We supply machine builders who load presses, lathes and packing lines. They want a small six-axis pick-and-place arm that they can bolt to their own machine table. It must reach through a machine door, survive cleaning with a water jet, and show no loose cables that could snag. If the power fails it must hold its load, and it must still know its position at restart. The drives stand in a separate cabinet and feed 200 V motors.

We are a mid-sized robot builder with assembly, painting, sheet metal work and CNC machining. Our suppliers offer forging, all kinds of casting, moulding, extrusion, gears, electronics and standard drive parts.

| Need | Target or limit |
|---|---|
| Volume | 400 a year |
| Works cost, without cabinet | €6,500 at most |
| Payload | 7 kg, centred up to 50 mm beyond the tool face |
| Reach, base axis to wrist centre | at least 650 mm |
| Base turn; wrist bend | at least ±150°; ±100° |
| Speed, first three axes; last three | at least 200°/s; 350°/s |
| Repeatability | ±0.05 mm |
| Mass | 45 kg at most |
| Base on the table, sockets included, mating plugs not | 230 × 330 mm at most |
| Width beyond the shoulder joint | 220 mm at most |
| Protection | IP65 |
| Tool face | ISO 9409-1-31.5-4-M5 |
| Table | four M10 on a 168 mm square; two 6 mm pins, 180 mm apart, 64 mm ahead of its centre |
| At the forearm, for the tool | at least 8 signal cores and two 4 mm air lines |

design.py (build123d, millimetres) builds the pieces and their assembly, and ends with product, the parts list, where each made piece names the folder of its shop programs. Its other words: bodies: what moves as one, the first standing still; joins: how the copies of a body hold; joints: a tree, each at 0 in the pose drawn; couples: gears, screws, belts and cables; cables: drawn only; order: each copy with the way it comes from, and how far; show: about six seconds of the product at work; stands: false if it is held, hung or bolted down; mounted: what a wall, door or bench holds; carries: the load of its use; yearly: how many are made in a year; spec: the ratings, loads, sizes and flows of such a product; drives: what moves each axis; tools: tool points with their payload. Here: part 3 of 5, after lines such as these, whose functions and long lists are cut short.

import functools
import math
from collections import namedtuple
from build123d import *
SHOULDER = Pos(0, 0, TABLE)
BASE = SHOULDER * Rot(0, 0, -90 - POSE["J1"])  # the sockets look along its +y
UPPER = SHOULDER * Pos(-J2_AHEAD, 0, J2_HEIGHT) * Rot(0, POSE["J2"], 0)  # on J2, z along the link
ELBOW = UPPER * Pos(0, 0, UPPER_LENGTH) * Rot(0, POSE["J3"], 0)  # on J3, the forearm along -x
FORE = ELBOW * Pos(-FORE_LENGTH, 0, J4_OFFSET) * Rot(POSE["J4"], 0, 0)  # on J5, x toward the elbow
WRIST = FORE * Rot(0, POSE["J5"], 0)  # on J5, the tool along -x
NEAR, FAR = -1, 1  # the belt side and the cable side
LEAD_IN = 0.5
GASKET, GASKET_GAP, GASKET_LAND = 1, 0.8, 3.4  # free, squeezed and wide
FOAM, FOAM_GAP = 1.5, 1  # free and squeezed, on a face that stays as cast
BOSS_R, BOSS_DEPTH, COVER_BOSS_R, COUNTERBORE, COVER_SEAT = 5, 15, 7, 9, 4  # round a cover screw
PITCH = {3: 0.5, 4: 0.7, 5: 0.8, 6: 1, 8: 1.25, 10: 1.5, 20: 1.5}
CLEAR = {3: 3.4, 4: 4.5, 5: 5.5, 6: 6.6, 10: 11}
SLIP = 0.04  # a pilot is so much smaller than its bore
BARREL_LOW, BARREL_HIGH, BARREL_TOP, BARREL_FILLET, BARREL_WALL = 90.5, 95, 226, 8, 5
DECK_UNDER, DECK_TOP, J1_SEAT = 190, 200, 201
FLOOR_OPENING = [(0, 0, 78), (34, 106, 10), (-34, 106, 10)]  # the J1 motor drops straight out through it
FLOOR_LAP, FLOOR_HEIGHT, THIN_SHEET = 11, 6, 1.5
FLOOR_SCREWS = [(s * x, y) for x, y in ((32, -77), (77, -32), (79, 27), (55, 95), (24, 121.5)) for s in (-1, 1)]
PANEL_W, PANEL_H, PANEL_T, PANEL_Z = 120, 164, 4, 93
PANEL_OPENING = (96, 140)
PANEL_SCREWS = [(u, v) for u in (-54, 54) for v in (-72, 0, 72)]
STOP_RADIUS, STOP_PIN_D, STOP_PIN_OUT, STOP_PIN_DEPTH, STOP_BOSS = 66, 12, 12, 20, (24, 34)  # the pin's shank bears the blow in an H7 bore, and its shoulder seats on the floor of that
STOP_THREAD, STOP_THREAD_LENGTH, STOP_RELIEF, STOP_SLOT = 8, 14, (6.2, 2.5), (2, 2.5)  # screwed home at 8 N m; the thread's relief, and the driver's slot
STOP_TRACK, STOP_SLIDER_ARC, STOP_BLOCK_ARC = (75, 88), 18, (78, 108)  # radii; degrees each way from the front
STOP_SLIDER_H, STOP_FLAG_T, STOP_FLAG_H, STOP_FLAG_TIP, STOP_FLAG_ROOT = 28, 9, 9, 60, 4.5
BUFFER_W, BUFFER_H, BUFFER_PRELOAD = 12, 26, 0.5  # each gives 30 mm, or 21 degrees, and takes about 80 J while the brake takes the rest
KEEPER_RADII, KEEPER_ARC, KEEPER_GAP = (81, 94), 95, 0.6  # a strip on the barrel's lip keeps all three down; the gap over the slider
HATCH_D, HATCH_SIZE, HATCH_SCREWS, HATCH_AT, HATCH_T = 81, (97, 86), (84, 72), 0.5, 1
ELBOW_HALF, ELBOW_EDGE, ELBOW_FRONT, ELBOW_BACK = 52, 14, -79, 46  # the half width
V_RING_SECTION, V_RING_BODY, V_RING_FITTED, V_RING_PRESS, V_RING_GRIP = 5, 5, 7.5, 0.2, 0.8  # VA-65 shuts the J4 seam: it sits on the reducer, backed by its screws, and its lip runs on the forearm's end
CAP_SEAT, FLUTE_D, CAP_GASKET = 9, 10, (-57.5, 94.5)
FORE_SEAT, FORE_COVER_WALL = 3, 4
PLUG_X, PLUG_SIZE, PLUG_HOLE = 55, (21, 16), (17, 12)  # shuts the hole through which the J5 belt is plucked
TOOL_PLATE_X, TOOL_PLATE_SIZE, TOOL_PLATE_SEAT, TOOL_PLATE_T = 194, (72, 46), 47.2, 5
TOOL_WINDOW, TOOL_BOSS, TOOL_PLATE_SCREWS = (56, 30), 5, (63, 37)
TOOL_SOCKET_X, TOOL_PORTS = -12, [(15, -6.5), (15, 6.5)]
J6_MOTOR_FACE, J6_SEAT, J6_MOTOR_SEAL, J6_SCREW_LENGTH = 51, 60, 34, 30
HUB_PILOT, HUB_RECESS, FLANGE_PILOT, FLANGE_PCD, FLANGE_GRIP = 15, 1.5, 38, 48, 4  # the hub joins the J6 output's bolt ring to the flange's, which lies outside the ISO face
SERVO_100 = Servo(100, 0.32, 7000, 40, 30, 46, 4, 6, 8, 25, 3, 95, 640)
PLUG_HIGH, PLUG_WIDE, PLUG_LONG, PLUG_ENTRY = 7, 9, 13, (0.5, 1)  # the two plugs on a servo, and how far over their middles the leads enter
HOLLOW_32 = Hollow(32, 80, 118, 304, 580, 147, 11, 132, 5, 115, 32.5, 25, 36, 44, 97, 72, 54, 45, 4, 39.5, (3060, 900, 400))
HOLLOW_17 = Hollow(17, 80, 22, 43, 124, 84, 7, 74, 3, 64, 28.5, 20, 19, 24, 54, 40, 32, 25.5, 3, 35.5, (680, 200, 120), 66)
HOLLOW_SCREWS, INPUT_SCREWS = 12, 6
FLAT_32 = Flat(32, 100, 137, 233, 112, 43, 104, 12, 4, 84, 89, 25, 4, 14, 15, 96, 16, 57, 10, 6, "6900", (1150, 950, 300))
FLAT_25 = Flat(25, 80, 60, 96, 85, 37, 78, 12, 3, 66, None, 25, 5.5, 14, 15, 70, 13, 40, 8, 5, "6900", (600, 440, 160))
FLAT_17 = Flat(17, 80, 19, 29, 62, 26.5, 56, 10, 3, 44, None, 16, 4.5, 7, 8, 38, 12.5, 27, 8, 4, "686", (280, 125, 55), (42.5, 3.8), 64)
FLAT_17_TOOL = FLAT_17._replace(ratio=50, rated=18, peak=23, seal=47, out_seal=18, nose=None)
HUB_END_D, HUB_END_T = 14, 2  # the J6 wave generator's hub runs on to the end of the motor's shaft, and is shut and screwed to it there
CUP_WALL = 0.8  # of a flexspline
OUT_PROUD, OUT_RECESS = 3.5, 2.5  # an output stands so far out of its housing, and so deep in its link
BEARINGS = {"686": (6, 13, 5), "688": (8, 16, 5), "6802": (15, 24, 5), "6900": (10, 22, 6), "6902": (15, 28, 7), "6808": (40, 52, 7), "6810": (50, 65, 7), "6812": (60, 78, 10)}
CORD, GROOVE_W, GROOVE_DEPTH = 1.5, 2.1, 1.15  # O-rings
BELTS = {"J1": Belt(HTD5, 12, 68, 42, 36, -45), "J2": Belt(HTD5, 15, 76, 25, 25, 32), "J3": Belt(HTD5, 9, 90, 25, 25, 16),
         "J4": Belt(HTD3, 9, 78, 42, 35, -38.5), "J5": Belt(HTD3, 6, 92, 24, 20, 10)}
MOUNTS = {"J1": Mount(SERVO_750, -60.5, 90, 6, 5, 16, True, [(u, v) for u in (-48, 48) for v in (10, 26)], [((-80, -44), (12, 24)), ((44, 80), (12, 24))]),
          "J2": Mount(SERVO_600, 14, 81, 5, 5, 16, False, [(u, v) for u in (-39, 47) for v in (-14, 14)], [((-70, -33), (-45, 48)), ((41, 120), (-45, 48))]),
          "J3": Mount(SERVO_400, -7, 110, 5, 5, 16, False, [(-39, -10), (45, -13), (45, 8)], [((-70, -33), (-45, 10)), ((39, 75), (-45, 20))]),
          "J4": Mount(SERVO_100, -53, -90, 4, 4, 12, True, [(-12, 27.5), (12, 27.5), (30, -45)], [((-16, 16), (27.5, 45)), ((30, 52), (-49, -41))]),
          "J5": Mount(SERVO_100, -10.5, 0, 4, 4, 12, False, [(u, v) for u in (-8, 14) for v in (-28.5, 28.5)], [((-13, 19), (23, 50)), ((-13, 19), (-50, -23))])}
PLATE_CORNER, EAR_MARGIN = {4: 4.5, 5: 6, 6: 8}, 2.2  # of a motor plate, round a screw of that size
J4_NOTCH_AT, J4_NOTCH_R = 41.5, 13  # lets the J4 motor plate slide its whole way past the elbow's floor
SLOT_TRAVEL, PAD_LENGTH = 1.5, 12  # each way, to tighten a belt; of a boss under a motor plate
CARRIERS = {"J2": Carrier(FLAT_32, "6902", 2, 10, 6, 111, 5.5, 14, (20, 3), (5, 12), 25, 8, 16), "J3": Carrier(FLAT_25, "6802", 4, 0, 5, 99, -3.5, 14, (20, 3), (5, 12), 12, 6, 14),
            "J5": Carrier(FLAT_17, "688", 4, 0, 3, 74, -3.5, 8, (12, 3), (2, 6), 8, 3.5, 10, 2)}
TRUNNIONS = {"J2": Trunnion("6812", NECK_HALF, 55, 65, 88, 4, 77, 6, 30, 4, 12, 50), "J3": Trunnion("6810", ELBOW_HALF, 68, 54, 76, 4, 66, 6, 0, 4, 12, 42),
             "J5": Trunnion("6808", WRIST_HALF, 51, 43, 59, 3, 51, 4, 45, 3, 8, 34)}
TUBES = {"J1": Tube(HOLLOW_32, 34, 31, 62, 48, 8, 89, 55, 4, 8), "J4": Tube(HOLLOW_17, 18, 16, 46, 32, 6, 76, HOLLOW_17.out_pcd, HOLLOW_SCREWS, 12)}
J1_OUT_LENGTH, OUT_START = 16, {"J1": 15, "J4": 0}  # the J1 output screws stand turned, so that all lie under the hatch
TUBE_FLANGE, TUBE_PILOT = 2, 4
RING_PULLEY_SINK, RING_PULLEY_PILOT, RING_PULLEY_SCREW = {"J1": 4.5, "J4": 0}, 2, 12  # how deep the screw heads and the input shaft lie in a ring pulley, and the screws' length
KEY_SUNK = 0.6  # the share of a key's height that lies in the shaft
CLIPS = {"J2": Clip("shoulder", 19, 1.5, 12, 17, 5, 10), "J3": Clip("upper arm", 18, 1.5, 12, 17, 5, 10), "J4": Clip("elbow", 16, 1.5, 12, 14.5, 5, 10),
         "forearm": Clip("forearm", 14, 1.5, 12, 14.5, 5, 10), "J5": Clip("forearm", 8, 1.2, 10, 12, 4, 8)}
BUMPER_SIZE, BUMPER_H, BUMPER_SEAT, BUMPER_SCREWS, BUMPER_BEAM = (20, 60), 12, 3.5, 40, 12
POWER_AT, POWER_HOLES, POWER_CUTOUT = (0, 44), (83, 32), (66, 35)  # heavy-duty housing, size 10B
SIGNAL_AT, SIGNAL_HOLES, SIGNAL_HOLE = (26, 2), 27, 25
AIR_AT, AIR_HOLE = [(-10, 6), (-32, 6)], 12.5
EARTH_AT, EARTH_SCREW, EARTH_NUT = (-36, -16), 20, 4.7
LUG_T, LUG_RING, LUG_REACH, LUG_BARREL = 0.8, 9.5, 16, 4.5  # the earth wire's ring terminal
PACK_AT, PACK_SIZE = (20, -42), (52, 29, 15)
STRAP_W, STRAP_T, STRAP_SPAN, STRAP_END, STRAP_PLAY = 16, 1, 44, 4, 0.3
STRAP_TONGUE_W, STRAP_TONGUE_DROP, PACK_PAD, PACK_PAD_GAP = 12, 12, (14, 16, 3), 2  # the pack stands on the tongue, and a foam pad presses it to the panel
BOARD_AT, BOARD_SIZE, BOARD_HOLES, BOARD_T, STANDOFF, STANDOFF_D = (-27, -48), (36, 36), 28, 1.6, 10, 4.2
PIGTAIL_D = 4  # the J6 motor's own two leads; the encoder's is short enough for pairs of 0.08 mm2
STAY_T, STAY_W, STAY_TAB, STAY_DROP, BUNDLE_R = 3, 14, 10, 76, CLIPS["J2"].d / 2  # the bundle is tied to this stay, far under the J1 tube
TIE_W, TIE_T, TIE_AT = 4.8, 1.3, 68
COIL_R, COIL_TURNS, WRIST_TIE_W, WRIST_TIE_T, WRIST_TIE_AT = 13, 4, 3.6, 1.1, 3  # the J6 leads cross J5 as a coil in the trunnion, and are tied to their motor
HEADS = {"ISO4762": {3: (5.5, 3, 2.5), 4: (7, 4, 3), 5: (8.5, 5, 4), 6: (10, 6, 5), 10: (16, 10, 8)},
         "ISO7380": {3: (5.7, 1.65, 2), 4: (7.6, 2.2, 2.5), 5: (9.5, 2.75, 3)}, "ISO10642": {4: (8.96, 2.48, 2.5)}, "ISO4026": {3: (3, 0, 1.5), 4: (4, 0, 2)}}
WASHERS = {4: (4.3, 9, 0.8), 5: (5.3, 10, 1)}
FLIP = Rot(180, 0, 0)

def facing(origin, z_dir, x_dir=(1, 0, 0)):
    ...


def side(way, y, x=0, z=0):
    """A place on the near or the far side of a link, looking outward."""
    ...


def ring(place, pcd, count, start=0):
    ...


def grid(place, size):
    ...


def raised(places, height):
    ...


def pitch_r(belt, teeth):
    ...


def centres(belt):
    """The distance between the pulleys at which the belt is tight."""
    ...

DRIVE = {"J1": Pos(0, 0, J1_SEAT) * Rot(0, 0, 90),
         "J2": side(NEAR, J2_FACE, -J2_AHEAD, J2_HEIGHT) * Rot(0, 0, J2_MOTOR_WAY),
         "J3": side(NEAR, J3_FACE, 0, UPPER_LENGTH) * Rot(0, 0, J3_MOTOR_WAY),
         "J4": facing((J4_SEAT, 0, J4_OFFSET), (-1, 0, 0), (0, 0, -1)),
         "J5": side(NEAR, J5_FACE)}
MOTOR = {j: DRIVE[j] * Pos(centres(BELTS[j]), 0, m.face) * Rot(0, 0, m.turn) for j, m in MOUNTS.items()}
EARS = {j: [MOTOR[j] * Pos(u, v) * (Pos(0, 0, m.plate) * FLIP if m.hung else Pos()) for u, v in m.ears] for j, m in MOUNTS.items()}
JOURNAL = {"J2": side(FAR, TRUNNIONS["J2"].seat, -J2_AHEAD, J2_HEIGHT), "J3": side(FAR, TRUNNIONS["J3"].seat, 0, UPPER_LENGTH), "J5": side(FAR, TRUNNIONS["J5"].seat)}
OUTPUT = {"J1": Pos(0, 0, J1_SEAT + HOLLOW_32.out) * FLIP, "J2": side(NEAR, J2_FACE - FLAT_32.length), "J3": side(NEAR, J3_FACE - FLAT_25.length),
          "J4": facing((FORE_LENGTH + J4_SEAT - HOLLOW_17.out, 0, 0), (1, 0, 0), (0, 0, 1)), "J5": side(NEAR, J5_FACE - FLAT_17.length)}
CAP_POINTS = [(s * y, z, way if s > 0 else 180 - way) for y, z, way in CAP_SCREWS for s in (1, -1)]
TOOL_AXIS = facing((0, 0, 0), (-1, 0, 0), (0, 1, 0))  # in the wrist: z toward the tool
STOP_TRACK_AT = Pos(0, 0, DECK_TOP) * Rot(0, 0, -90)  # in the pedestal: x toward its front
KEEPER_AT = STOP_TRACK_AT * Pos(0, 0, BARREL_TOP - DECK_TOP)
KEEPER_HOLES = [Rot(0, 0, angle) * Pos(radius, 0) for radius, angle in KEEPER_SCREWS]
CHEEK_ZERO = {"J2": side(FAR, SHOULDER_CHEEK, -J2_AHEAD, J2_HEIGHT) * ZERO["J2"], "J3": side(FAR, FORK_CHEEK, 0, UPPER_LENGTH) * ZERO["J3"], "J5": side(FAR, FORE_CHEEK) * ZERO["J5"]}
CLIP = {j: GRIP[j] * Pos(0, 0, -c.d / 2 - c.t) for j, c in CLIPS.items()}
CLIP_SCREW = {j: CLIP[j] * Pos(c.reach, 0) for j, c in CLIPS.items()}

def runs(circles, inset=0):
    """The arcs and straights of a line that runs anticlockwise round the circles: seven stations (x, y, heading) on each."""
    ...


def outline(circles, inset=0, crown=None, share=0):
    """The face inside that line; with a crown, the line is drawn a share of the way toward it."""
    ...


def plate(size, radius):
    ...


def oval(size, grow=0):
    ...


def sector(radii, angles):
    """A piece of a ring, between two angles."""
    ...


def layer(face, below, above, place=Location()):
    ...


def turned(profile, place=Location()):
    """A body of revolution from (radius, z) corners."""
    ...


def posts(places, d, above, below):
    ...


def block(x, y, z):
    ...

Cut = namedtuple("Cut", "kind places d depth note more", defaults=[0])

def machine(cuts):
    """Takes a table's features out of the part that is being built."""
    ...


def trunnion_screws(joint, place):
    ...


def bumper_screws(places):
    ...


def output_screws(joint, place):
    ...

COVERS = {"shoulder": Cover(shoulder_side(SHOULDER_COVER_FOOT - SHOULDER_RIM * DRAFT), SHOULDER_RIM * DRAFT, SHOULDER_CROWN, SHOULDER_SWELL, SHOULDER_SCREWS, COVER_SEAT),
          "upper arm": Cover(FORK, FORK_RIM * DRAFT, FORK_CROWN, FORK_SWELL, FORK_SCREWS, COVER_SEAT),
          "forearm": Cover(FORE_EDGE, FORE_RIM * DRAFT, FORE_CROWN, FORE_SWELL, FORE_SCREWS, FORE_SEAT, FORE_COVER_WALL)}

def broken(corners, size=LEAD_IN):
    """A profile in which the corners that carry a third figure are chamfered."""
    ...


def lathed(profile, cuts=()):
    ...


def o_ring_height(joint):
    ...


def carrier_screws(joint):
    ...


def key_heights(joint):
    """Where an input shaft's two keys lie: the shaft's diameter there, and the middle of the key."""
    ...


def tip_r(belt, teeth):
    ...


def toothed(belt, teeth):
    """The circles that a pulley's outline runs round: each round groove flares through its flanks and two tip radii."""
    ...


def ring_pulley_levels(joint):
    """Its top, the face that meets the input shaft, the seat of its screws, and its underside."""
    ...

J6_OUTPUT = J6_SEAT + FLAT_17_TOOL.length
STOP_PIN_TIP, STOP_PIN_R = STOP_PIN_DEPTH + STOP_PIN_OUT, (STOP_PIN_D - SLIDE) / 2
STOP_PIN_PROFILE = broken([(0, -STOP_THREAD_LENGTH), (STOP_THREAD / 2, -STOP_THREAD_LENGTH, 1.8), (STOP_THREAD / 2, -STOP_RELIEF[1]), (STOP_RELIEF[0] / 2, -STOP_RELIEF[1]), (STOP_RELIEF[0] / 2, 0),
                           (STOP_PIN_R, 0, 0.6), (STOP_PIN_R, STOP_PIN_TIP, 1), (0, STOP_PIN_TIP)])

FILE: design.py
STOP_PIN_CUTS = [Cut("pocket", [Pos(0, 0, STOP_PIN_TIP)], oval((STOP_PIN_D + 2 * STOP_SLOT[0], STOP_SLOT[0])), STOP_SLOT[1], "slot for the driver", 0.5)]


def make_stop_pin():
    """Its shoulder lies on z = 0, with the thread below."""
    return lathed(STOP_PIN_PROFILE, STOP_PIN_CUTS)


def stop_slider_face(root=STOP_FLAG_ROOT):
    """An arc with a flag toward the axis; with no root radius, the arc alone."""
    with BuildSketch() as blank:
        add(sector(STOP_TRACK, (-STOP_SLIDER_ARC, STOP_SLIDER_ARC)))
        if root:
            with Locations((STOP_FLAG_TIP, 0)):
                Rectangle(sum(STOP_TRACK) / 2 - STOP_FLAG_TIP, STOP_FLAG_T, align=(Align.MIN, Align.CENTER))
            fillet([v for v in vertices() if abs(v.Y) < STOP_FLAG_T and v.X > STOP_RADIUS], root)
    return blank.face()


SLIDER_STEP_R, SLIDER_STEP_H = KEEPER_RADII[0] - 2, BARREL_TOP - DECK_TOP - KEEPER_GAP


def make_stop_slider():
    """Lies about the J1 axis; its flag reaches over the reducer's screws, and its step under the keeper."""
    with BuildPart() as slider:
        extrude(stop_slider_face(0), STOP_SLIDER_H, dir=(0, 0, 1))
        extrude(Pos(0, 0, STOP_SLIDER_H) * stop_slider_face(), STOP_FLAG_H, dir=(0, 0, -1))
        add(layer(sector((SLIDER_STEP_R, BARREL_HIGH), (-45, 45)), -SLIDER_STEP_H, STOP_SLIDER_H), mode=Mode.SUBTRACT)
    return slider.part


# ================================================================ plates, gaskets and the board; flat ones lie on XY
TOOL_TOP = Pos(0, 0, TOOL_PLATE_T)
TOOL_LINES = [TOOL_TOP * Pos(*p) for p in TOOL_PORTS]
TOOL_PLATE_CUTS = [Cut("tap", [TOOL_TOP * Pos(TOOL_SOCKET_X, 0)], 20, TOOL_PLATE_T + TOOL_BOSS + 0.1, "tool socket, M20 x 1.5"), Cut("tap", TOOL_LINES, 5, TOOL_PLATE_T + TOOL_BOSS + 0.1, "air ports"),
                   Cut("drill", grid(TOOL_TOP, TOOL_PLATE_SCREWS), CLEAR[3], TOOL_PLATE_T + 0.1, "screw holes")]


def tool_plate_boss():
    return plate([size - 0.6 for size in TOOL_WINDOW], 5.7)


def make_tool_plate():
    with BuildPart() as tool_plate:
        extrude(plate(TOOL_PLATE_SIZE, 4), TOOL_PLATE_T, dir=(0, 0, 1))
        chamfer(faces().sort_by(Axis.Z)[-1].edges(), LEAD_IN)
        extrude(tool_plate_boss(), TOOL_BOSS, dir=(0, 0, -1))
        machine(TOOL_PLATE_CUTS)
    return tool_plate.part


def sheet(face, thickness, holes=(), cuts=()):
    """A flat piece; holes: (places, diameter)."""
    with BuildPart() as piece:
        with BuildSketch():
            add(face)
            for places, d in holes:
                with Locations(*[(p.position.X, p.position.Y) if isinstance(p, Location) else p for p in places]):
                    Circle(d / 2, mode=Mode.SUBTRACT)
        extrude(amount=thickness, dir=(0, 0, 1))
        machine(cuts)
    return piece.part


def girdle(circles):
    """Those of the circles that a string drawn round them all would touch, anticlockwise."""
    circles = sorted(circles, key=lambda c: math.atan2(c[1], c[0]))
    while inner := [k for k, run in enumerate(runs(circles)[::2]) if run[6][2] - run[0][2] > math.pi]:
        del circles[inner[0]]
    return circles


def servo_screws(servo, place):
    return ring(place, servo.pcd, 4, 45)


def motor_plate_cuts(joint):
    m = MOUNTS[joint]
    return [Cut("tap", servo_screws(m.servo, Pos(0, 0, m.plate)), m.servo.screw, m.plate + 0.1, "motor screws")]


def motor_plate_face(joint):
    m = MOUNTS[joint]
    corners = [(p.position.X, p.position.Y, PLATE_CORNER[m.servo.screw]) for p in servo_screws(m.servo, Pos())]
    with BuildSketch() as blank:
        add(outline(girdle(corners + [(u, v, m.screw + EAR_MARGIN) for u, v in m.ears])))
        Circle(m.servo.pilot / 2 + 0.1, mode=Mode.SUBTRACT)
        if joint == "J4":
            with Locations((0, J4_NOTCH_AT)):
                Circle(J4_NOTCH_R, mode=Mode.SUBTRACT)
        with Locations(*m.ears):
            SlotCenterToCenter(2 * SLOT_TRAVEL, CLEAR[m.screw], rotation=-m.turn, mode=Mode.SUBTRACT)
    return blank.face()


def make_motor_plate(joint):
    """Slides in its slots to tighten the belt."""
    return sheet(motor_plate_face(joint), MOUNTS[joint].plate, cuts=motor_plate_cuts(joint))


PANEL_FRONT = Pos(0, 0, PANEL_T)
POWER_SCREWS, SIGNAL_SCREWS = grid(PANEL_FRONT * Pos(*POWER_AT), POWER_HOLES), grid(PANEL_FRONT * Pos(*SIGNAL_AT), (SIGNAL_HOLES, SIGNAL_HOLES))
STRAP_SCREWS = [Pos(PACK_AT[0] + s * STRAP_SPAN / 2, PACK_AT[1]) * FLIP for s in (-1, 1)]
STANDOFFS = grid(Pos(*BOARD_AT), (BOARD_HOLES, BOARD_HOLES))
PANEL_CUTS = [Cut("tap", POWER_SCREWS, 4, PANEL_T + 0.1, "power socket screws"), Cut("tap", SIGNAL_SCREWS + [p * FLIP * PANEL_FRONT for p in STRAP_SCREWS], 3, PANEL_T + 0.1, "signal socket and strap screws"),
              Cut("drill", [PANEL_FRONT * p for p in STANDOFFS], STANDOFF_D, PANEL_T + 0.1, "clinch standoffs")]

def panel_face():
    with BuildSketch() as blank:
        RectangleRounded(PANEL_W, PANEL_H, 6)
        with Locations(POWER_AT):
            RectangleRounded(*POWER_CUTOUT, 3, mode=Mode.SUBTRACT)
        for points, d in (([SIGNAL_AT], SIGNAL_HOLE), (AIR_AT, AIR_HOLE), ([EARTH_AT], CLEAR[5]), (PANEL_SCREWS, CLEAR[4])):
            with Locations(*points):
                Circle(d / 2, mode=Mode.SUBTRACT)
    return blank.face()


def make_panel():
    """Takes the cabinet's two cables, the air and the earth wire."""
    return sheet(panel_face(), PANEL_T, cuts=PANEL_CUTS)


def make_floor_plate():
    """Shuts the pedestal from below."""
    return sheet(outline(FLOOR_OPENING, -FLOOR_LAP), THIN_SHEET, [(FLOOR_SCREWS, CLEAR[3])])


def make_stop_keeper():
    """Keeps the J1 stop's slider and buffers on the deck, whichever way up the robot is mounted."""
    with BuildSketch() as blank:
        add(sector(KEEPER_RADII, (-KEEPER_ARC, KEEPER_ARC)))
        fillet(vertices(), 2)
    return sheet(blank.face(), THIN_SHEET, [(KEEPER_HOLES, CLEAR[3])])


def make_hatch():
    """Shuts the hole through which the J1 output screws are driven."""
    return sheet(plate(HATCH_SIZE, 6), HATCH_T, [(grid(Pos(), HATCH_SCREWS), CLEAR[3])])


STAY_HOLES = [(u, v - centres(BELTS["J1"])) for u, v in MOUNTS["J1"].ears[:2]]  # from the J1 axis, in the motor's directions
STAY_BEND = -BUNDLE_R - 2 * STAY_T


def stay_face(end):
    """An angle that runs from under two screws of the J1 motor plate toward the bundle, as far as x = end."""
    (x, y), half = STAY_HOLES[0], STAY_W / 2
    with BuildSketch() as blank:
        Polygon((x - half, y - half), (x + half, y - half), (x + half, -STAY_TAB / 2), (end, -STAY_TAB / 2), (end, STAY_TAB / 2), (x - half, STAY_TAB / 2), align=None)
        fillet([v for v in vertices() if v.X < x + STAY_W], half - 1)
        with Locations(*STAY_HOLES):
            Circle(CLEAR[MOUNTS["J1"].screw] / 2, mode=Mode.SUBTRACT)
    return blank.face()


def make_harness_stay():
    """Takes the twist of J1 off the sockets: the bundle is tied to its tab."""
    with BuildPart() as stay:
        extrude(stay_face(STAY_BEND), STAY_T, dir=(0, 0, -1))
        with BuildSketch(Plane.XZ):
            with Locations((STAY_BEND, -2 * STAY_T)):
                Circle(2 * STAY_T)
                Circle(STAY_T, mode=Mode.SUBTRACT)
                Rectangle(2 * STAY_T, 2 * STAY_T, align=(Align.MIN, Align.MIN), mode=Mode.INTERSECT)
            with Locations((-BUNDLE_R, -2 * STAY_T)):
                Rectangle(STAY_T, STAY_DROP - 2 * STAY_T, align=(Align.MAX, Align.MAX))
        extrude(amount=STAY_TAB / 2, both=True)
    return stay.part


STRAP_HIGH, STRAP_REACH = PACK_SIZE[2] + PACK_PAD_GAP, PACK_SIZE[0] / 2 + STRAP_PLAY  # inside its top, and inside its tongue


def make_battery_strap():
    half, high, foot, reach = PACK_SIZE[1] / 2 + STRAP_PLAY + STRAP_T / 2, STRAP_HIGH + STRAP_T / 2, STRAP_SPAN / 2 + STRAP_END, STRAP_REACH + STRAP_T / 2
    with BuildPart() as strap:
        with BuildSketch(Plane.XZ):
            with BuildLine():
                FilletPolyline((-foot, STRAP_T / 2), (-half, STRAP_T / 2), (-half, high), (half, high), (half, STRAP_T / 2), (foot, STRAP_T / 2), radius=1.5 * STRAP_T)
            trace(line_width=STRAP_T)
        extrude(amount=STRAP_W / 2, both=True)
        with BuildSketch(Plane.YZ):
            with BuildLine():
                FilletPolyline((0, high), (reach, high), (reach, STRAP_HIGH - STRAP_TONGUE_DROP), radius=1.5 * STRAP_T)
            trace(line_width=STRAP_T)
        extrude(amount=STRAP_TONGUE_W / 2, both=True)
        with Locations((-STRAP_SPAN / 2, 0), (STRAP_SPAN / 2, 0)):
            Cylinder(CLEAR[3] / 2, 4 * STRAP_T, mode=Mode.SUBTRACT)
    return strap.part


def gasket(outer, inner, screws):
    """A narrow land, with a tab round each screw."""
    with BuildSketch() as blank:
        add(inner)
        for x, y in screws:
            edge = inner.outer_wire().closest_points((x, y, 0))[0]
            add(outline([(x, y, BOSS_R), (edge.X, edge.Y, BOSS_R)]), mode=Mode.SUBTRACT)
    return sheet(outer - max(blank.faces(), key=lambda f: f.area), GASKET, [(screws, 4.2)])


def make_cover_gasket(link):
    cover = COVERS[link]
    return gasket(outline(cover.edge, cover.inset + 0.2), outline(cover.edge, cover.inset + 0.2 + GASKET_LAND), cover.screws)


def make_cap_gasket():
    size, middle = (2 * ELBOW_HALF - 0.6, CAP_GASKET[1] - CAP_GASKET[0]), Pos(0, sum(CAP_GASKET) / 2)
    return gasket(middle * plate(size, ELBOW_EDGE), middle * plate([s - 2 * GASKET_LAND for s in size], ELBOW_EDGE - GASKET_LAND), [(y, z) for y, z, _ in CAP_POINTS])


def make_panel_gasket():
    return sheet(plate((PANEL_W, PANEL_H), 6) - plate(PANEL_OPENING, 6), GASKET, [(PANEL_SCREWS, 4.2)])


def make_floor_gasket():
    return sheet(outline(FLOOR_OPENING, -FLOOR_LAP) - outline(FLOOR_OPENING), GASKET, [(FLOOR_SCREWS, 3.2)])


def make_tool_gasket():
    return sheet(plate(TOOL_PLATE_SIZE, 4) - plate(TOOL_WINDOW, 6), GASKET, [(grid(Pos(), TOOL_PLATE_SCREWS), 3.2)])


def make_hatch_gasket():
    return sheet(plate(HATCH_SIZE, 6), FOAM, [([(-HATCH_AT, 0)], HATCH_D - 1), (grid(Pos(), HATCH_SCREWS), 3.2)])


def make_battery_board():
    """Feeds the six encoders' turn counters from the pack."""
    return sheet(plate(BOARD_SIZE, 2), BOARD_T, [(grid(Pos(), (BOARD_HOLES, BOARD_HOLES)), 3.2)])


# ================================================================ bought: servos and reducers
def servo_lengths(servo):
    """Where stator, brake and encoder end, behind the flange."""
    return round(0.54 * servo.length), round(0.8 * servo.length), servo.length


def servo_plugs(servo):
    """The middle of the power plug and of the encoder plug."""
    stator, brake, _ = servo_lengths(servo)
    return Vector(servo.frame / 2 + PLUG_HIGH / 2, 0, 8 - stator), Vector(servo.frame / 2 + PLUG_HIGH / 2 - 2, 0, -brake - 7)


def servo_section(servo):
    """Square, with a flute at each corner for the screws."""
    r = HEADS["ISO4762"][servo.screw][0] / 2 + 0.7
    return plate((servo.frame, servo.frame), 2) - [p * outline([(0, 0, r), (12, 0, r + 4)]) for p in servo_screws(servo, Pos())]


def plug(at):
    return Pos(at - Vector(1, 0, 0)) * Solid.make_box(PLUG_HIGH + 2, PLUG_WIDE, PLUG_LONG, Plane((-PLUG_HIGH / 2 - 1, -PLUG_WIDE / 2, -PLUG_LONG / 2)))


@functools.cache
def make_servo_stator(servo):
    end = servo_lengths(servo)[0]
    with BuildPart() as stator:
        add([layer(plate((servo.frame, servo.frame), servo.frame / 10), servo.flange, 0), layer(servo_section(servo), end, 0), plug(servo_plugs(servo)[0])])
        add(turned(broken([(0, 0), ((servo.pilot - SLIP) / 2, 0), ((servo.pilot - SLIP) / 2, 2.5, 1), (0, 2.5)])))
        add([*posts(servo_screws(servo, Pos()), CLEAR[servo.screw], 1, servo.flange), *posts([Pos()], servo.shaft + 0.2, 4, end + 1), *posts([Pos()], servo.frame / 2 + 1, -servo.flange - 3, end - 4)], mode=Mode.SUBTRACT)
    return stator.part


def servo_key(servo):
    """Its length, and the height of its middle."""
    length = 2 * round(0.3 * servo.reach)
    return length, servo.reach - 1.5 - length / 2


def servo_end_thread(servo):
    return Cut("tap", [Pos(0, 0, servo.reach)], servo.key, 2.5 * servo.key, "")


@functools.cache
def make_servo_rotor(servo):
    (stator, brake, _), r, drum, (length, z) = servo_lengths(servo), (servo.shaft - SLIP / 4) / 2, servo.frame / 4, servo_key(servo)
    with BuildPart() as rotor:
        add(turned(broken([(0, -brake - 6), (r, -brake - 6), (r, 4.3 - stator), (drum, 4.3 - stator), (drum, -servo.flange - 3.3), (r, -servo.flange - 3.3), (r, servo.reach, 1), (0, servo.reach)])))
        add(layer(oval((length, servo.key - SLIP)), 2, (1 - KEY_SUNK) * servo.key, facing((servo.shaft / 2, 0, z), (1, 0, 0), (0, 0, 1))))
        machine([servo_end_thread(servo)])
    return rotor.part


@functools.cache
def make_servo_brake(servo):
    stator, end, _ = servo_lengths(servo)
    with BuildPart() as brake:
        add(layer(servo_section(servo), end, -stator))
        add(posts([Pos()], servo.shaft + 0.4, 0, end + 1), mode=Mode.SUBTRACT)
    return brake.part


@functools.cache
def make_servo_encoder(servo):
    (_, brake, end), r, hub = servo_lengths(servo), servo.frame / 2 - 2, servo.shaft / 2 + 0.2
    with BuildPart() as encoder:
        add(turned(broken([(0, -end), (r, -end, 4), (r, -brake), (hub, -brake), (hub, -brake - 7), (0, -brake - 7)])))
        add(plug(servo_plugs(servo)[1]))
    return encoder.part


def hollow_holes(unit):
    """The threads of its output and of its input."""
    return (Cut("tap", ring(Pos(0, 0, unit.out), unit.out_pcd, HOLLOW_SCREWS), unit.screw, 2 * unit.screw, ""), Cut("tap", ring(Pos(0, 0, -unit.in_end) * FLIP, unit.in_pcd, INPUT_SCREWS), unit.in_screw, 5.5, ""))


def make_hollow_housing(unit):
    body, top, inner, out = (unit.body - SLIP) / 2, unit.out - OUT_PROUD, unit.shaft / 2 + 0.2, unit.out_d / 2 + 0.2
    groove = face_groove(unit.seal, 0, 1) if unit.seal else []
    return lathed(broken([(inner, -unit.depth), (body, -unit.depth, 1.6), (body, 0), *groove, (unit.od / 2, 0), (unit.od / 2, unit.flange), (body, unit.flange), (body, top, 1.6), (out, top), (out, 2), (inner, 2)]),
                  [Cut("drill", ring(Pos(0, 0, unit.flange), unit.pcd, HOLLOW_SCREWS), unit.screw + 0.5, unit.flange, "")])


def make_hollow_output(unit):
    inner, out = unit.shaft / 2 + 0.2, (unit.out_d - SLIP) / 2
    return lathed(broken([(inner, 2.2), (out, 2.2), (out, unit.out, 0.6), (inner, unit.out)]), hollow_holes(unit)[:1])


def make_hollow_input(unit):
    hub = (unit.in_d - SLIP / 2) / 2
    return lathed(broken([(unit.bore / 2, -unit.in_end), (hub, -unit.in_end, 0.6), (hub, -unit.depth - 0.3), (unit.shaft / 2, -unit.depth - 0.3), (unit.shaft / 2, unit.out + 1), (unit.bore / 2, unit.out + 1)]), hollow_holes(unit)[1:])


def flat_holes(unit):
    """The holes of its housing and of its output; its rear face lies on z = 0, the output looks down."""
    screws = ring(Pos(), unit.pcd, unit.count, 180 / unit.count)
    return (Cut("tap", screws, unit.screw, 2.6 * unit.screw, "") if unit.nose else Cut("drill", screws, CLEAR[unit.screw], unit.length, ""),
            Cut("tap", ring(Pos(0, 0, -unit.length) * FLIP, unit.out_pcd, unit.out_count), unit.out_screw, min(unit.out_t, 2 * unit.out_screw), ""))


def face_groove(seal, z, way):
    """The corners of an O-ring's groove in a face, from the inside outward."""
    return [((seal + CORD + s * GROOVE_W) / 2, z + way * deep * GROOVE_DEPTH) for s, deep in ((-1, 0), (-1, 1), (1, 1), (1, 0))]


def roller_row(unit, r, gap=0):
    """The crossed rollers are drawn as one ridge on the output hub, in a groove of the housing; its corners, from the output's side inward"""
    if not unit.rollers:
        return []
    pitch, half, middle = unit.rollers[0] / 2, unit.rollers[1] / math.sqrt(2) + gap, (OUT_PROUD + unit.out_t - CUP_WALL) / 2 - unit.length
    return [(r, middle - half), (pitch, middle - half), (pitch + half, middle), (pitch, middle + half), (r, middle + half)]


def make_flat_housing(unit):
    """Circular spline and the outer ring of the crossed-roller bearing."""
    r, front, out, step = (unit.od - SLIP) / 2, OUT_PROUD - unit.length, unit.out_d / 2 + 0.15, unit.out_t - unit.length + (-CUP_WALL - 0.2 if unit.rollers else 0.2)
    groove = face_groove(unit.seal, 0, -1)[::-1] if unit.seal else []
    return lathed(broken([(out, front), (r, front, 1), (r, 0, 1), *groove, (unit.cavity / 2, 0, 0.6), (unit.cavity / 2, step), (out, step), *roller_row(unit, out, 0.15)[::-1]]), flat_holes(unit)[:1])


def make_flat_output(unit):
    """Output hub with the flexspline's cup."""
    face, back, cup, out = -unit.length, unit.out_t - unit.length, unit.cavity / 2 - 0.2, (unit.out_d - SLIP) / 2
    _, seat, width = BEARINGS.get(unit.nose, (0, HUB_PILOT, unit.out_t))
    middle, floor = [(seat / 2 - 1.5, back), (seat / 2 - 1.5, face + width)] if unit.nose else [], back - CUP_WALL * (cup > out)
    return lathed(broken([*middle, (seat / 2, face + width), (seat / 2, face, 0.6), *face_groove(unit.out_seal, face, 1), (out, face, 0.6), *roller_row(unit, out),
                          (out, floor), (cup, floor), (cup, -unit.recess - 0.5), (cup - CUP_WALL, -unit.recess - 0.5), (cup - CUP_WALL, back)]), flat_holes(unit)[1:])


def keyway(bore, key, length):
    return block((0, bore / 2 + (1 - KEY_SUNK) * key + 0.2), (-key / 2, key / 2), (-length, length))


def make_wave_generator(unit, key):
    r, low, high = unit.cavity / 2 - 1.1, -unit.recess - unit.wave, -unit.recess
    end = low if unit.nose else J6_SEAT - J6_MOTOR_FACE - SERVO_100.reach
    with BuildPart() as wave:
        add(turned(broken([(unit.shaft / 2, low), (r, low, 1), (r, high - 0.5, 1), (unit.shaft, high - 0.5), (unit.shaft, high), (unit.shaft / 2, high, 0.6)])))
        if not unit.nose:
            add([Pos(0, 0, end) * make_ring(unit.shaft, HUB_END_D, low - end), Pos(0, 0, end - HUB_END_T) * make_ring(CLEAR[3], HUB_END_D, HUB_END_T)])
        add(keyway(unit.shaft, key, -end), mode=Mode.SUBTRACT)
    return wave.part


# ================================================================ bought: belts and pulleys
def belt_point(belt, s, h):
    """The point s along the pitch line, clockwise from the top of the driven pulley, and h outside it."""
    r1, r2, span = pitch_r(belt, belt.driven), pitch_r(belt, belt.driver), centres(belt)
    lean = math.asin((r1 - r2) / span)
    run, wrap = span * math.cos(lean), r2 * (math.pi - 2 * lean)
    if s < run:
        return (r1 + h) * math.sin(lean) + s * math.cos(lean), (r1 + h) * math.cos(lean) - s * math.sin(lean)
    if s < run + wrap:
        way = math.pi / 2 - lean - (s - run) / r2
        return span + (r2 + h) * math.cos(way), (r2 + h) * math.sin(way)
    if s < 2 * run + wrap:
        s -= run + wrap
        return span + (r2 + h) * math.sin(lean) - s * math.cos(lean), -(r2 + h) * math.cos(lean) - s * math.sin(lean)
    way = lean - math.pi / 2 - (s - 2 * run - wrap) / r1
    return (r1 + h) * math.cos(way), (r1 + h) * math.sin(way)


def meshed(belt):
    """How far the driven and the driving pulley stand turned, so that the belt's teeth lie in their grooves."""
    teeth = [belt_point(belt, (k + 0.5) * belt.tooth.pitch, 0) for k in range(belt.teeth)]
    (x1, y1), (x2, y2) = min(teeth), max(teeth)
    return math.degrees(math.atan2(y1, x1)) % (360 / belt.driven), math.degrees(math.atan2(y2, x2 - centres(belt))) % (360 / belt.driver)


def make_belt(belt):
    t = belt.tooth
    tooth = [(-u, -t.land - depth) for u, depth in reversed(t.half)] + [(u, -t.land - depth) for u, depth in t.half]
    with BuildPart() as loop:
        with BuildSketch():
            add(outline([(0, 0, pitch_r(belt, belt.driven) + t.back), (centres(belt), 0, pitch_r(belt, belt.driver) + t.back)]))
            Polygon(*[belt_point(belt, (k + 0.5) * t.pitch + u, h) for k in range(belt.teeth) for u, h in tooth][::-1], align=None, mode=Mode.SUBTRACT)
        extrude(amount=belt.width / 2, both=True)
    return loop.part


PULLEYS = {f"{j} motor pulley": (belt, belt.driver, MOUNTS[j].servo.shaft, MOUNTS[j].servo.key, 2) for j, belt in BELTS.items()}
PULLEYS |= {f"{j} input pulley": (BELTS[j], BELTS[j].driven, c.pulley_bore, c.key[0], 1) for j, c in CARRIERS.items()}


def pulley_screw(belt, teeth, bore):
    """Its set screw, a quarter turn from the key."""
    return Cut("tap", [facing((0, tip_r(belt, teeth), 0), (0, 1, 0))], belt.tooth.screw, tip_r(belt, teeth) - bore / 2 + 0.6, "")


def make_pulley(belt, teeth, bore, key, flanges):
    """Hubless, with its middle on z = 0. With one flange it is open on top, so that the belt slides on."""
    r, half, t = tip_r(belt, teeth), belt.width / 2 + 0.5, belt.tooth
    with BuildPart() as pulley:
        add(layer(outline(toothed(belt, teeth)), half, half + t.flange))
        add(posts([Pos(0, 0, -half - t.flange), Pos(0, 0, half)][:flanges], 2 * (r + t.rim), t.flange, 0))
        add([*posts([Pos()], bore, 20, 20), keyway(bore, key, 20)], mode=Mode.SUBTRACT)
        machine([pulley_screw(belt, teeth, bore)])
    return pulley.part


# ================================================================ bought: standard parts
@functools.cache
def make_screw(standard, d, length):
    head, high, key = HEADS[standard][d]
    r, tip = d / 2, 0.6 * PITCH[d]
    top, crown = {"ISO4762": (high, [(r, 0), (head / 2, 0), (head / 2, 0.9 * high), (0.45 * head, high)]),
                  "ISO7380": (high, [(r, 0), (head / 2, 0), (head / 2, 0.15 * high), (0.45 * head, 0.4 * high), (0.34 * head, 0.78 * high), (0.62 * key, high)]),
                  "ISO10642": (0, [(r, -high), (head / 2, 0)]), "ISO4026": (0, [(r, 0)])}[standard]
    with BuildPart() as screw:
        add(turned([(0, -length), (r - tip, -length), (r, tip - length), *crown, (0, top)]))
        with BuildSketch(Plane.XY.offset(top)):
            RegularPolygon(key / 2, 6, major_radius=False)
        extrude(amount=-(0.55 * high or 0.39 * length), mode=Mode.SUBTRACT)
    return screw.part


@functools.cache
def make_ring(bore, outside, length):
    """Washers, sleeves and standoffs."""
    with BuildPart() as piece:
        with BuildSketch():
            Circle(outside / 2)
            Circle(bore / 2, mode=Mode.SUBTRACT)
        extrude(amount=length)
    return piece.part


@functools.cache
def make_nut(d, across, high):
    with BuildPart() as nut:
        with BuildSketch():
            RegularPolygon(across / 2, 6, major_radius=False)
            Circle(d / 2, mode=Mode.SUBTRACT)
        extrude(amount=high)
    return nut.part


@functools.cache
def make_bearing_ring(name, outer):
    """The row of balls, which holds the rings together, is a bead on the outer ring in a groove of the inner one"""
    bore, outside, width = BEARINGS[name]
    split_r = (bore + 0.32 * (outside - bore)) / 2
    race = lambda r, half: [(r, width / 2 - half), (r - 0.5, width / 2 - half), (r - 0.5, width / 2 + half), (r, width / 2 + half)]
    corners = ([(split_r + 0.1, 0), (outside / 2, 0, 0.6), (outside / 2, width, 0.6), (split_r + 0.1, width), *race(split_r + 0.1, width / 5)[::-1]] if outer else
               [(bore / 2, 0, 0.4), (split_r, 0), *race(split_r, width / 5 + 0.05), (split_r, width), (bore / 2, width, 0.4)])
    return lathed(broken(corners))


def make_o_ring(bore):
    with BuildPart() as o_ring:
        Torus(bore / 2 + CORD / 2, CORD / 2)
    return o_ring.part


@functools.cache
def make_key(width, length):
    with BuildPart() as key:
        with BuildSketch():
            SlotOverall(length, width)
        extrude(amount=width)
    return key.part


@functools.cache
def make_bumper():
    """Its screws lie 6 mm under its face."""
    with BuildPart() as bumper:
        extrude(plate(BUMPER_SIZE, 2), BUMPER_H, dir=(0, 0, 1))
        chamfer(faces().sort_by(Axis.Z)[-1].edges(), LEAD_IN)
        with Locations(*bumper_screws([Pos(0, 0, BUMPER_H)])):
            CounterBoreHole(CLEAR[4] / 2, COUNTERBORE / 2, BUMPER_H - BUMPER_SEAT)
    return bumper.part


@functools.cache
def make_j1_buffer():
    """A straight strip, which bends to the barrel as it is pushed in between the slider and a block."""
    preload = math.degrees(BUFFER_PRELOAD / STOP_TRACK[1])
    return layer(sector((STOP_TRACK[1] - BUFFER_W, STOP_TRACK[1]), (STOP_SLIDER_ARC - preload, STOP_BLOCK_ARC[0] + preload)), 0, BUFFER_H)


@functools.cache
def make_circlip(clip):
    """DIN 471, sprung into its groove; it thins toward its lugs."""
    inner, across = clip.groove / 2, (clip.gap + clip.lug_w) / 2
    down = math.sqrt((inner + clip.lug - clip.hole) ** 2 - across ** 2)
    with BuildPart() as circlip:
        with BuildSketch():
            with Locations((0, 0.2 * clip.back)):
                Circle(inner + 0.8 * clip.back)
            with Locations((-across, -0.6 * inner), (across, -0.6 * inner)):
                Rectangle(clip.lug_w, inner + clip.lug, align=(Align.CENTER, Align.MAX))
            Circle(inner + clip.lug, mode=Mode.INTERSECT)
            Circle(inner, mode=Mode.SUBTRACT)
            Rectangle(clip.gap, inner + 2 * clip.lug, align=(Align.CENTER, Align.MAX), mode=Mode.SUBTRACT)
            with Locations((-across, -down), (across, -down)):
                Circle(clip.hole / 2, mode=Mode.SUBTRACT)
        extrude(amount=clip.t)
    return circlip.part


@functools.cache
def make_shaft_seal(bore, outside, width):
    """Its lip looks down, at the grease."""
    lip, r, t = bore / 2 - 0.1, outside / 2 + 0.05, max(1, (outside - bore) / 8)  # t: the thickness of its back
    return lathed(broken([(lip, 0.8 * t), (lip + 0.5 * t, 0.2), (lip + 0.9 * t, 0.2), (lip + 1.2 * t, width - t), (r - 0.7 * t, width - t), (r - 0.7 * t, 0), (r, 0, 0.6), (r, width), (lip + 0.6 * t, width)]))


def make_v_ring():
    """Stretched onto the J4 reducer, with its back on z = 0."""
    bore, lip = HOLLOW_17.body / 2, V_RING_FITTED + V_RING_PRESS
    return lathed([(bore - V_RING_GRIP, 0), (bore + V_RING_SECTION - 1, 0), (bore + 3, V_RING_BODY - 1.4), (bore + 1.3, V_RING_BODY - 0.8), (bore + V_RING_SECTION, lip - 0.8), (bore + V_RING_SECTION - 0.5, lip), (bore, V_RING_BODY), (bore - V_RING_GRIP, V_RING_BODY)])


@functools.cache
def make_blanking_plug(d, length, lip):
    """Its head lies on z = 0, and its stem is a little larger than the hole."""
    r, wall = d / 2 + 0.01 * d + 0.05, 2.5
    hollow = [(0, 0), (r - wall, 0), (r - wall, -length)] if r > 2 * wall else [(0, -length)]
    return lathed(broken([*hollow, (r, -length, 1), (r, 0), (r + lip, 0), (r + lip, 1.5, 1), (0, 1.5)]))


def make_coupling(coupling):
    """Plug and socket, screwed together."""
    r, half = coupling.d / 2, coupling.length / 2
    return lathed(broken([(coupling.line / 2, -half), (r - 0.7, -half, 2), (r - 0.7, -5), (r, -5), (r, 5), (r - 0.7, 5), (r - 0.7, half, 2), (coupling.line / 2, half)]))


def make_clip(clip):
    """A closed P-clip: the bundle runs along y, the screw stands at +x."""
    r = clip.d / 2 + clip.t
    with BuildPart() as band:
        with BuildSketch(Plane.XZ):
            Rectangle(clip.reach + clip.width / 2, 2 * clip.t, align=(Align.MIN, Align.MIN))
            with Locations((0, r)):
                Circle(r)
                Circle(clip.d / 2, mode=Mode.SUBTRACT)
        extrude(amount=clip.width / 2, both=True)
        with Locations((clip.reach, 0)):
            Cylinder(clip.screw / 2 + 0.2, 6 * clip.t, mode=Mode.SUBTRACT)
    return band.part


def make_cable_tie():
    """Closed round the bundle and the stay's tab, with its tail cut off."""
    loop = [(0, 0, BUNDLE_R), *[(0.5 - BUNDLE_R - STAY_T, s * (STAY_TAB / 2 + 0.2), 0.5) for s in (1, -1)]]
    with BuildPart() as tie:
        add([layer(outline(loop, -TIE_T), TIE_W / 2, TIE_W / 2), block((-4, 4), (BUNDLE_R - 1, BUNDLE_R + 5.6), (-4, 4))])
        add(layer(outline(loop), 5, 5), mode=Mode.SUBTRACT)
    return tie.part


def make_wrist_tie():
    """Closed round the J6 motor and its two leads, with its tail cut off."""
    half, flat, lead = SERVO_100.frame / 2 - 0.5, 13.5, SERVO_100.frame / 2 + PIGTAIL_D / 2
    loop = [(lead, COIL_R, PIGTAIL_D / 2), (flat, half, 0.5), (-flat, half, 0.5), (-half, flat, 0.5)]
    loop += [(x, -y, r) for x, y, r in loop[::-1]]
    with BuildPart() as tie:
        add([layer(outline(loop, -WRIST_TIE_T), WRIST_TIE_W / 2, WRIST_TIE_W / 2), block((-3, 3), (half, half + 5), (-3, 3))])
        add(layer(outline(loop), 5, 5), mode=Mode.SUBTRACT)
    return tie.part


def make_earth_lug():
    with BuildPart() as lug:
        extrude(outline([(0, 0, LUG_RING / 2), (LUG_REACH - 5, 0, LUG_BARREL / 2 - 0.5)]), LUG_T, dir=(0, 0, 1))
        add(posts([facing((LUG_REACH, 0, LUG_BARREL / 2 + 0.2), (1, 0, 0), (0, 1, 0))], LUG_BARREL, 0, 8))
        add(posts([Pos()], WASHERS[5][0], 2, 1), mode=Mode.SUBTRACT)
    return lug.part


@functools.cache
def make_cover_plug():
    with BuildPart() as cover_plug:
        extrude(oval(PLUG_SIZE), 1.2, dir=(0, 0, 1))
        fillet(faces().sort_by(Axis.Z)[-1].edges(), 1)
        add([layer(oval(PLUG_HOLE), FORE_COVER_WALL + 0.1, 0), layer(oval(PLUG_HOLE, 0.5), FORE_COVER_WALL + 0.9, -FORE_COVER_WALL - 0.1)])
    return cover_plug.part


# ================================================================ bought: sockets and fittings
def make_tool_socket():
    """M20 x 1.5, with its screw cap on and the harness's plug on its back."""
    return lathed(broken([(0, -TOOL_PLATE_T - TOOL_BOSS - 4), (6, -TOOL_PLATE_T - TOOL_BOSS - 4), (6, -TOOL_PLATE_T - TOOL_BOSS), (10, -TOOL_PLATE_T - TOOL_BOSS, 1.6), (10, 0), (12.5, 0), (12.5, 2), (11, 2), (11, 3), (12, 3), (12, 13), (13, 14), (13, 16, 1), (0, 16)]))


@functools.cache
def make_air_fitting():
    """M5, for 4 mm tube."""
    with BuildPart() as fitting:
        add([make_nut(4, 10, 4), turned(broken([(1.25, -4), (2.5, -4, 1), (2.5, 0), (4.9, 0), (4.9, 14.5, 1), (3, 14.5), (3, 15.6), (4, 15.6), (4, 16.7), (2.1, 16.7), (2.1, 1.7), (1.25, 1.7)]))])
    return fitting.part


@functools.cache
def make_air_union():
    """A bulkhead union, M12 x 1, for 4 mm tube at both ends."""
    with BuildPart() as union:
        add([make_nut(10, 14, 4), turned(broken([(2.1, -17), (4, -17), (4, -15), (6, -15, 1), (6, 0), (5.5, 0), (5.5, 12, 1), (4, 12), (4, 14), (2.1, 14), (2.1, 0), (1.5, 0), (1.5, -3), (2.1, -3)]))])
    return union.part


def make_power_socket():
    """Heavy-duty bulkhead housing of size 10B with its lever. It has the pins, so that the cabinet's cable, which stays live, has the sockets."""
    with BuildPart() as socket:
        add([layer(plate((93, 43), 4), 0, 5), layer(plate((73, 43), 5), 0, 28), layer(plate((64, 33), 3), PANEL_T + 6, 0)])
        add(layer(plate((65, 35), 3), -16, 29), mode=Mode.SUBTRACT)
        with BuildSketch(Plane.XY.offset(16)):
            with GridLocations(6.5, 4.6, 7, 6):
                Circle(0.8)
        extrude(amount=8)
        add(layer(Pos(0, 7) * plate((75.5, 37), 3) - Pos(0, -2) * plate((72, 50), 1), -14, 20))  # the locking lever
        add(posts(grid(Pos(), POWER_HOLES), CLEAR[4], 6, 1), mode=Mode.SUBTRACT)
    return socket.part


def make_signal_socket():
    """Round, with a square flange."""
    with BuildPart() as socket:
        add([layer(plate((34, 34), 3), 0, 3), turned(broken([(0, -PANEL_T - 6), (12, -PANEL_T - 6, 1), (12, 1), (13.5, 1), (13.5, 19, 1), (11.5, 19), (11.5, 9), (0, 9)]))])
        add(posts(grid(Pos(), (SIGNAL_HOLES, SIGNAL_HOLES)), CLEAR[3], 4, 1), mode=Mode.SUBTRACT)
    return socket.part


def make_battery_pack():
    with BuildPart() as pack:
        with BuildSketch(Plane.XZ):
            with Locations((0, PACK_SIZE[2] / 2)):
                SlotOverall(PACK_SIZE[1], PACK_SIZE[2])
        extrude(amount=PACK_SIZE[0] / 2, both=True)
    return pack.part


# ================================================================ where each copy goes, in the order of assembly
LINKS = {"J1": ("base", "shoulder"), "J2": ("shoulder", "upper arm"), "J3": ("upper arm", "elbow"), "J4": ("elbow", "forearm"), "J5": ("forearm", "wrist"), "J6": ("wrist", "flange")}
FRAMES = {"base": BASE, "shoulder": SHOULDER, "upper arm": UPPER, "elbow": ELBOW, "forearm": FORE, "wrist": WRIST, "flange": WRIST}
FRAMES |= {f"{j} {part}": FRAMES[LINKS[j][0]] for j in LINKS for part in ("input", "rotor") if (j, part) != ("J6", "input")}
SERVOS = {j: m.servo for j, m in MOUNTS.items()} | {"J6": SERVO_100}
UNITS = {"J1": HOLLOW_32, "J2": FLAT_32, "J3": FLAT_25, "J4": HOLLOW_17, "J5": FLAT_17, "J6": FLAT_17_TOOL}
DRIVE["J6"] = TOOL_AXIS * Pos(0, 0, J6_SEAT) * FLIP
OUTPUT["J6"] = TOOL_AXIS * Pos(0, 0, J6_OUTPUT) * FLIP
MOTOR["J6"] = TOOL_AXIS * Pos(0, 0, J6_MOTOR_FACE)
INPUT = {j: DRIVE[j] * Rot(0, 0, meshed(belt)[0]) for j, belt in BELTS.items()}
ROTOR = {j: MOTOR[j] * Rot(0, 0, meshed(belt)[1] - MOUNTS[j].turn) for j, belt in BELTS.items()} | {"J6": MOTOR["J6"]}
STAY, STAY_LEVEL = MOTOR["J1"] * Pos(0, centres(BELTS["J1"])), MOTOR["J1"].position.Z
SCREW_NAMES = {"ISO4762": "Cap screw", "ISO7380": "Button screw", "ISO10642": "Countersunk screw", "ISO4026": "Set screw"}
AT, PLACE, BODIES, STANDARD, JOINS, MOTORS = {}, {}, {body: [] for body in FRAMES}, {}, [], {}


def put(piece, body, *places):
    """Adds copies of a piece to a body, and gives their names."""
    known = AT.setdefault(piece, [])
    names = [f"{piece}-{len(known) + k + 1}" for k in range(len(places))]
    known += [FRAMES[body] * place for place in places]
    PLACE.update(zip(names, known[-len(places):]))
    BODIES[body] += names
    return names


def xyz(vector):
    return [round(v, 5) for v in vector]


def toward(place, *direction):
    return xyz((place * Pos(*direction)).position - place.position)


def fit(names, travel, place=None):
    """The step in which copies come in along their own z, or along a place's; a negative travel comes from below."""
    return {"put": names, "from": toward(place or PLACE[names[0]], 0, 0, math.copysign(1, travel)), "travel": abs(travel)}


def aside(name, steps, travel, place):
    """A group that is built on the bench, and the step that brings it in."""
    return [{"group": name, "steps": steps}, fit([f"@{name}"], travel, place)]


def screws(d, length, body, places, standard="ISO4762", name=None, then=None):
    """then: the way in from outside, for screws that are started in a confined place."""
    piece = name or f"{SCREW_NAMES[standard]} M{d}x{length}"
    STANDARD[piece] = f"{standard} M{d}x{length}"
    names = put(piece, body, *places)
    return {"put": names, "path": [toward(PLACE[names[0]], 0, 0, length + 12), then]} if then else fit(names, length + 1)


def joined(a, b, how="press"):
    JOINS.append([a, b, how])


def bearing(name, place, outer_body, inner_place, inner_body, pressed, seat):
    """pressed: the ring that is tight on its seat; the other slides."""
    rings = put(f"Bearing {name} outer ring", outer_body, place) + put(f"Bearing {name} inner ring", inner_body, inner_place or place)
    joined(rings[pressed == "inner"], seat)
    return rings


def servo_unit(joint):
    watts, body = SERVOS[joint].watts, LINKS[joint][0]
    MOTORS[joint] = [put(f"Servo {watts} W {part}", *((f"{joint} rotor", ROTOR[joint]) if part == "rotor" else (body, MOTOR[joint])))[0] for part in ("stator", "rotor", "brake", "encoder")]
    return MOTORS[joint]


def motor_screws(joint, length):
    servo = SERVOS[joint]
    return screws(servo.screw, length, LINKS[joint][0], servo_screws(servo, MOTOR[joint] * Pos(0, 0, -servo.flange) * FLIP))


def pulley_steps(name, body, place, belt, bore):
    t = belt.tooth
    return [fit(put(name, body, place), 40), screws(t.screw, t.screw_length, body, [place * facing((0, bore / 2 + t.screw_length, 0), (0, 1, 0))], "ISO4026")]

def motor_steps(joint, travel):
    """The servo gets its plate and pulley on the bench, and is screwed to its bosses. The J1 motor takes its belt up with it, onto the ring pulley."""
    m, belt, body = MOUNTS[joint], BELTS[joint], LINKS[joint][0]
    washer, own_belt = WASHERS[m.screw][2], [belt_step(joint)] if joint == "J1" else []
    steps = aside(f"{joint} motor", [{"put": servo_unit(joint)}, fit(put(f"{joint} motor plate", body, MOTOR[joint]), 40), motor_screws(joint, m.servo.flange + m.plate),
                                     *pulley_steps(f"{joint} motor pulley", f"{joint} rotor", ROTOR[joint] * Pos(0, 0, belt.middle - m.face), belt, m.servo.shaft), *own_belt], travel, FRAMES[body] * MOTOR[joint])
    stayed = len(STAY_HOLES) if joint == "J1" else 0  # the harness stay lies under two screws, in place of their washers
    seats = raised(EARS[joint], m.plate)
    steps += [fit(put("Harness stay", body, STAY), -170)] if stayed else []
    return [*steps, fit(put(f"Washer M{m.screw}", body, *seats[stayed:]), 3), screws(m.screw, m.length, body, raised(seats[:stayed], STAY_T) + raised(seats[stayed:], washer))]


def belt_step(joint):
    return {"put": put(f"{joint} belt", LINKS[joint][0], DRIVE[joint] * Pos(0, 0, BELTS[joint].middle)), "in_place": "wound"}


def hollow_steps(joint):
    unit, (body, link), seat = UNITS[joint], LINKS[joint], ring_pulley_levels(joint)[2]
    parts = put(f"{joint} reducer housing", body, DRIVE[joint]) + put(f"{joint} reducer output", link, OUTPUT[joint] * Rot(0, 0, OUT_START[joint]) * FLIP * Pos(0, 0, -unit.out)) + put(f"{joint} reducer input", f"{joint} input", INPUT[joint])
    bench = [{"put": parts}, fit(put(f"{joint} ring pulley", f"{joint} input", INPUT[joint]), -10), screws(unit.in_screw, RING_PULLEY_SCREW, f"{joint} input", ring(INPUT[joint] * Pos(0, 0, seat) * FLIP, unit.in_pcd, INPUT_SCREWS))]
    bench += [fit(put(f"O-ring {unit.seal}x{CORD}", body, DRIVE[joint] * Pos(0, 0, GROOVE_DEPTH / 2)), -50)] if unit.seal else []
    return [*aside(f"{joint} reducer", bench, 80, PLACE[parts[0]]), screws(unit.screw, unit.flange + unit.screw + 4, body, ring(DRIVE[joint] * Pos(0, 0, unit.flange), unit.pcd, HOLLOW_SCREWS))]


def tube_steps(joint, travel):
    """The tube and the output screws go in along the axis: through the shoulder's hatch, and through the forearm's port."""
    t, link = TUBES[joint], LINKS[joint][1]
    seat = OUTPUT[joint] * Pos(0, 0, -t.wall) * FLIP
    own = [screws(t.unit.screw, J1_OUT_LENGTH, link, output_screws(joint, seat))] if joint == "J1" else []
    return [*own, fit(put(f"{joint} cable tube", link, seat), travel), screws(3, t.screw_length, link, ring(seat * Pos(0, 0, TUBE_FLANGE), t.pcd, t.count))]


def face_seal_steps(joint):
    """The O-rings that come with a flat unit are stuck into their grooves with grease."""
    unit, (body, link) = UNITS[joint], LINKS[joint]
    rear = [fit(put(f"O-ring {unit.seal}x{CORD}", body, DRIVE[joint] * Pos(0, 0, -GROOVE_DEPTH / 2)), 5)] if unit.seal else []
    return [*rear, fit(put(f"O-ring {unit.out_seal}x{CORD}", link, OUTPUT[joint] * Pos(0, 0, GROOVE_DEPTH / 2)), -5)]


def flat_steps(joint, travel):
    """The unit gets its nose bearing, goes into the link's pocket, and is screwed to it from the far side."""
    c, (body, link) = CARRIERS[joint], LINKS[joint]
    unit, inside = c.unit, OUTPUT[joint] * Pos(0, 0, -c.floor) * FLIP
    parts = put(f"{joint} reducer housing", body, DRIVE[joint]) + put(f"{joint} reducer output", link, OUTPUT[joint] * Pos(0, 0, unit.length))
    nose = bearing(unit.nose, OUTPUT[joint], link, INPUT[joint] * Pos(0, 0, -unit.length), f"{joint} input", "outer", parts[1])
    return [*aside(f"{joint} reducer", [{"put": parts}, fit(nose, -10), *face_seal_steps(joint)], travel, PLACE[parts[0]]),
            screws(unit.out_screw, c.out_length, link, ring(inside, unit.out_pcd, unit.out_count), "ISO10642" if joint == "J5" else "ISO4762")]


def far_bearing_step(joint, casting):
    t, (body, link) = TRUNNIONS[joint], LINKS[joint]
    width = BEARINGS[t.bearing][2]
    return fit(bearing(t.bearing, side(FAR, t.link_face - width), link, JOURNAL[joint] * Pos(0, 0, t.link_face - t.seat - width), body, "outer", casting), width + 2)


def clip_steps(joint):
    clip, body = CLIPS[joint], CLIPS[joint].body
    return [fit(put(f"Cable clip {clip.d}", body, CLIP[joint]), 45), screws(clip.screw, clip.length, body, [CLIP_SCREW[joint] * Pos(0, 0, 2 * clip.t)], "ISO7380")]


def plug_step(piece, body, place, casting, travel=8):
    names = put(piece, body, place)
    joined(names[0], casting)
    return fit(names, travel)


def fork_steps(joint):
    """With the link in its fork: input shaft with wave generator and circlip, carrier, pulley and belt on the near side; trunnion, cable clip and the zeroing hole's plug on the far side."""
    c, t, belt, body, spinning = CARRIERS[joint], TRUNNIONS[joint], BELTS[joint], LINKS[joint][0], f"{joint} input"
    key = lambda d, z: fit(put("Key {0}x{0}x{1}".format(*c.key), spinning, INPUT[joint] * facing((d / 2 - KEY_SUNK * c.key[0], 0, z), (1, 0, 0), (0, 0, 1))), c.key[0])
    shaft, carrier = put(f"{joint} input shaft", spinning, INPUT[joint]), put(f"{joint} bearing carrier", body, DRIVE[joint])
    wave, circlip = put(f"{joint} wave generator", spinning, INPUT[joint]), put(f"Circlip {c.unit.shaft}", spinning, INPUT[joint] * Pos(0, 0, -c.unit.recess - c.unit.wave) * FLIP)
    joined(wave[0], shaft[0])
    rear = bearing(c.bearing, DRIVE[joint] * Pos(0, 0, c.bearing_z), body, None, spinning, "inner", shaft[0])
    seal = plug_step("Shaft seal {}x{}x{}".format(c.pulley_bore, *c.seal), body, DRIVE[joint] * Pos(0, 0, c.cheek + c.flange + c.boss - c.seal[1]), carrier[0])
    o_ring = put(f"O-ring {c.unit.cavity - 2 * CORD:g}x{CORD}", body, DRIVE[joint] * Pos(0, 0, o_ring_height(joint)))
    return [*aside(f"{joint} shaft", [{"put": shaft}, key(*key_heights(joint)[0]), fit(wave, -45), {"put": circlip, "in_place": "opened"}, fit(rear, 40)], 70, PLACE[shaft[0]]),
            *aside(f"{joint} carrier", [{"put": carrier}, seal, {"put": o_ring, "in_place": "opened"}], 60, PLACE[carrier[0]]), screws(c.unit.screw, c.screw_length, body, carrier_screws(joint), "ISO7380" if joint == "J5" else "ISO4762"),
            key(*key_heights(joint)[1]), *pulley_steps(f"{joint} input pulley", spinning, INPUT[joint] * Pos(0, 0, belt.middle), belt, c.pulley_bore), belt_step(joint),
            fit(put(f"{joint} trunnion", body, JOURNAL[joint]), 45), screws(t.screw, t.length, body, trunnion_screws(joint, JOURNAL[joint] * Pos(0, 0, t.t))),
            *clip_steps(joint), plug_step("Zero plug", body, CHEEK_ZERO[joint], f"{body.capitalize()}-1")]


def into_fork(joint, steps, travel, place):
    """A link is built on the bench, and enters its fork a millimetre toward the far cheek, so that the O-ring passes the near one."""
    link = LINKS[joint][1]
    return [{"group": link, "steps": steps}, {"put": [f"@{link}"], "path": [toward(FRAMES[link], 0, FAR, 0), toward(place, 0, 0, travel)]}]


def stop_steps():
    """The slider is laid on the deck, the buffers are pushed in on both sides of it, and the keeper is screwed down over them."""
    buffers = put("J1 buffer", "base", STOP_TRACK_AT, STOP_TRACK_AT * Pos(0, 0, BUFFER_H) * FLIP)
    return [fit(put("J1 stop slider", "base", STOP_TRACK_AT), 40), fit(buffers, 40), fit(put("J1 stop keeper", "base", KEEPER_AT), 10),
            screws(3, 8, "base", [KEEPER_AT * hole * Pos(0, 0, THIN_SHEET) for hole in KEEPER_HOLES], "ISO7380")]
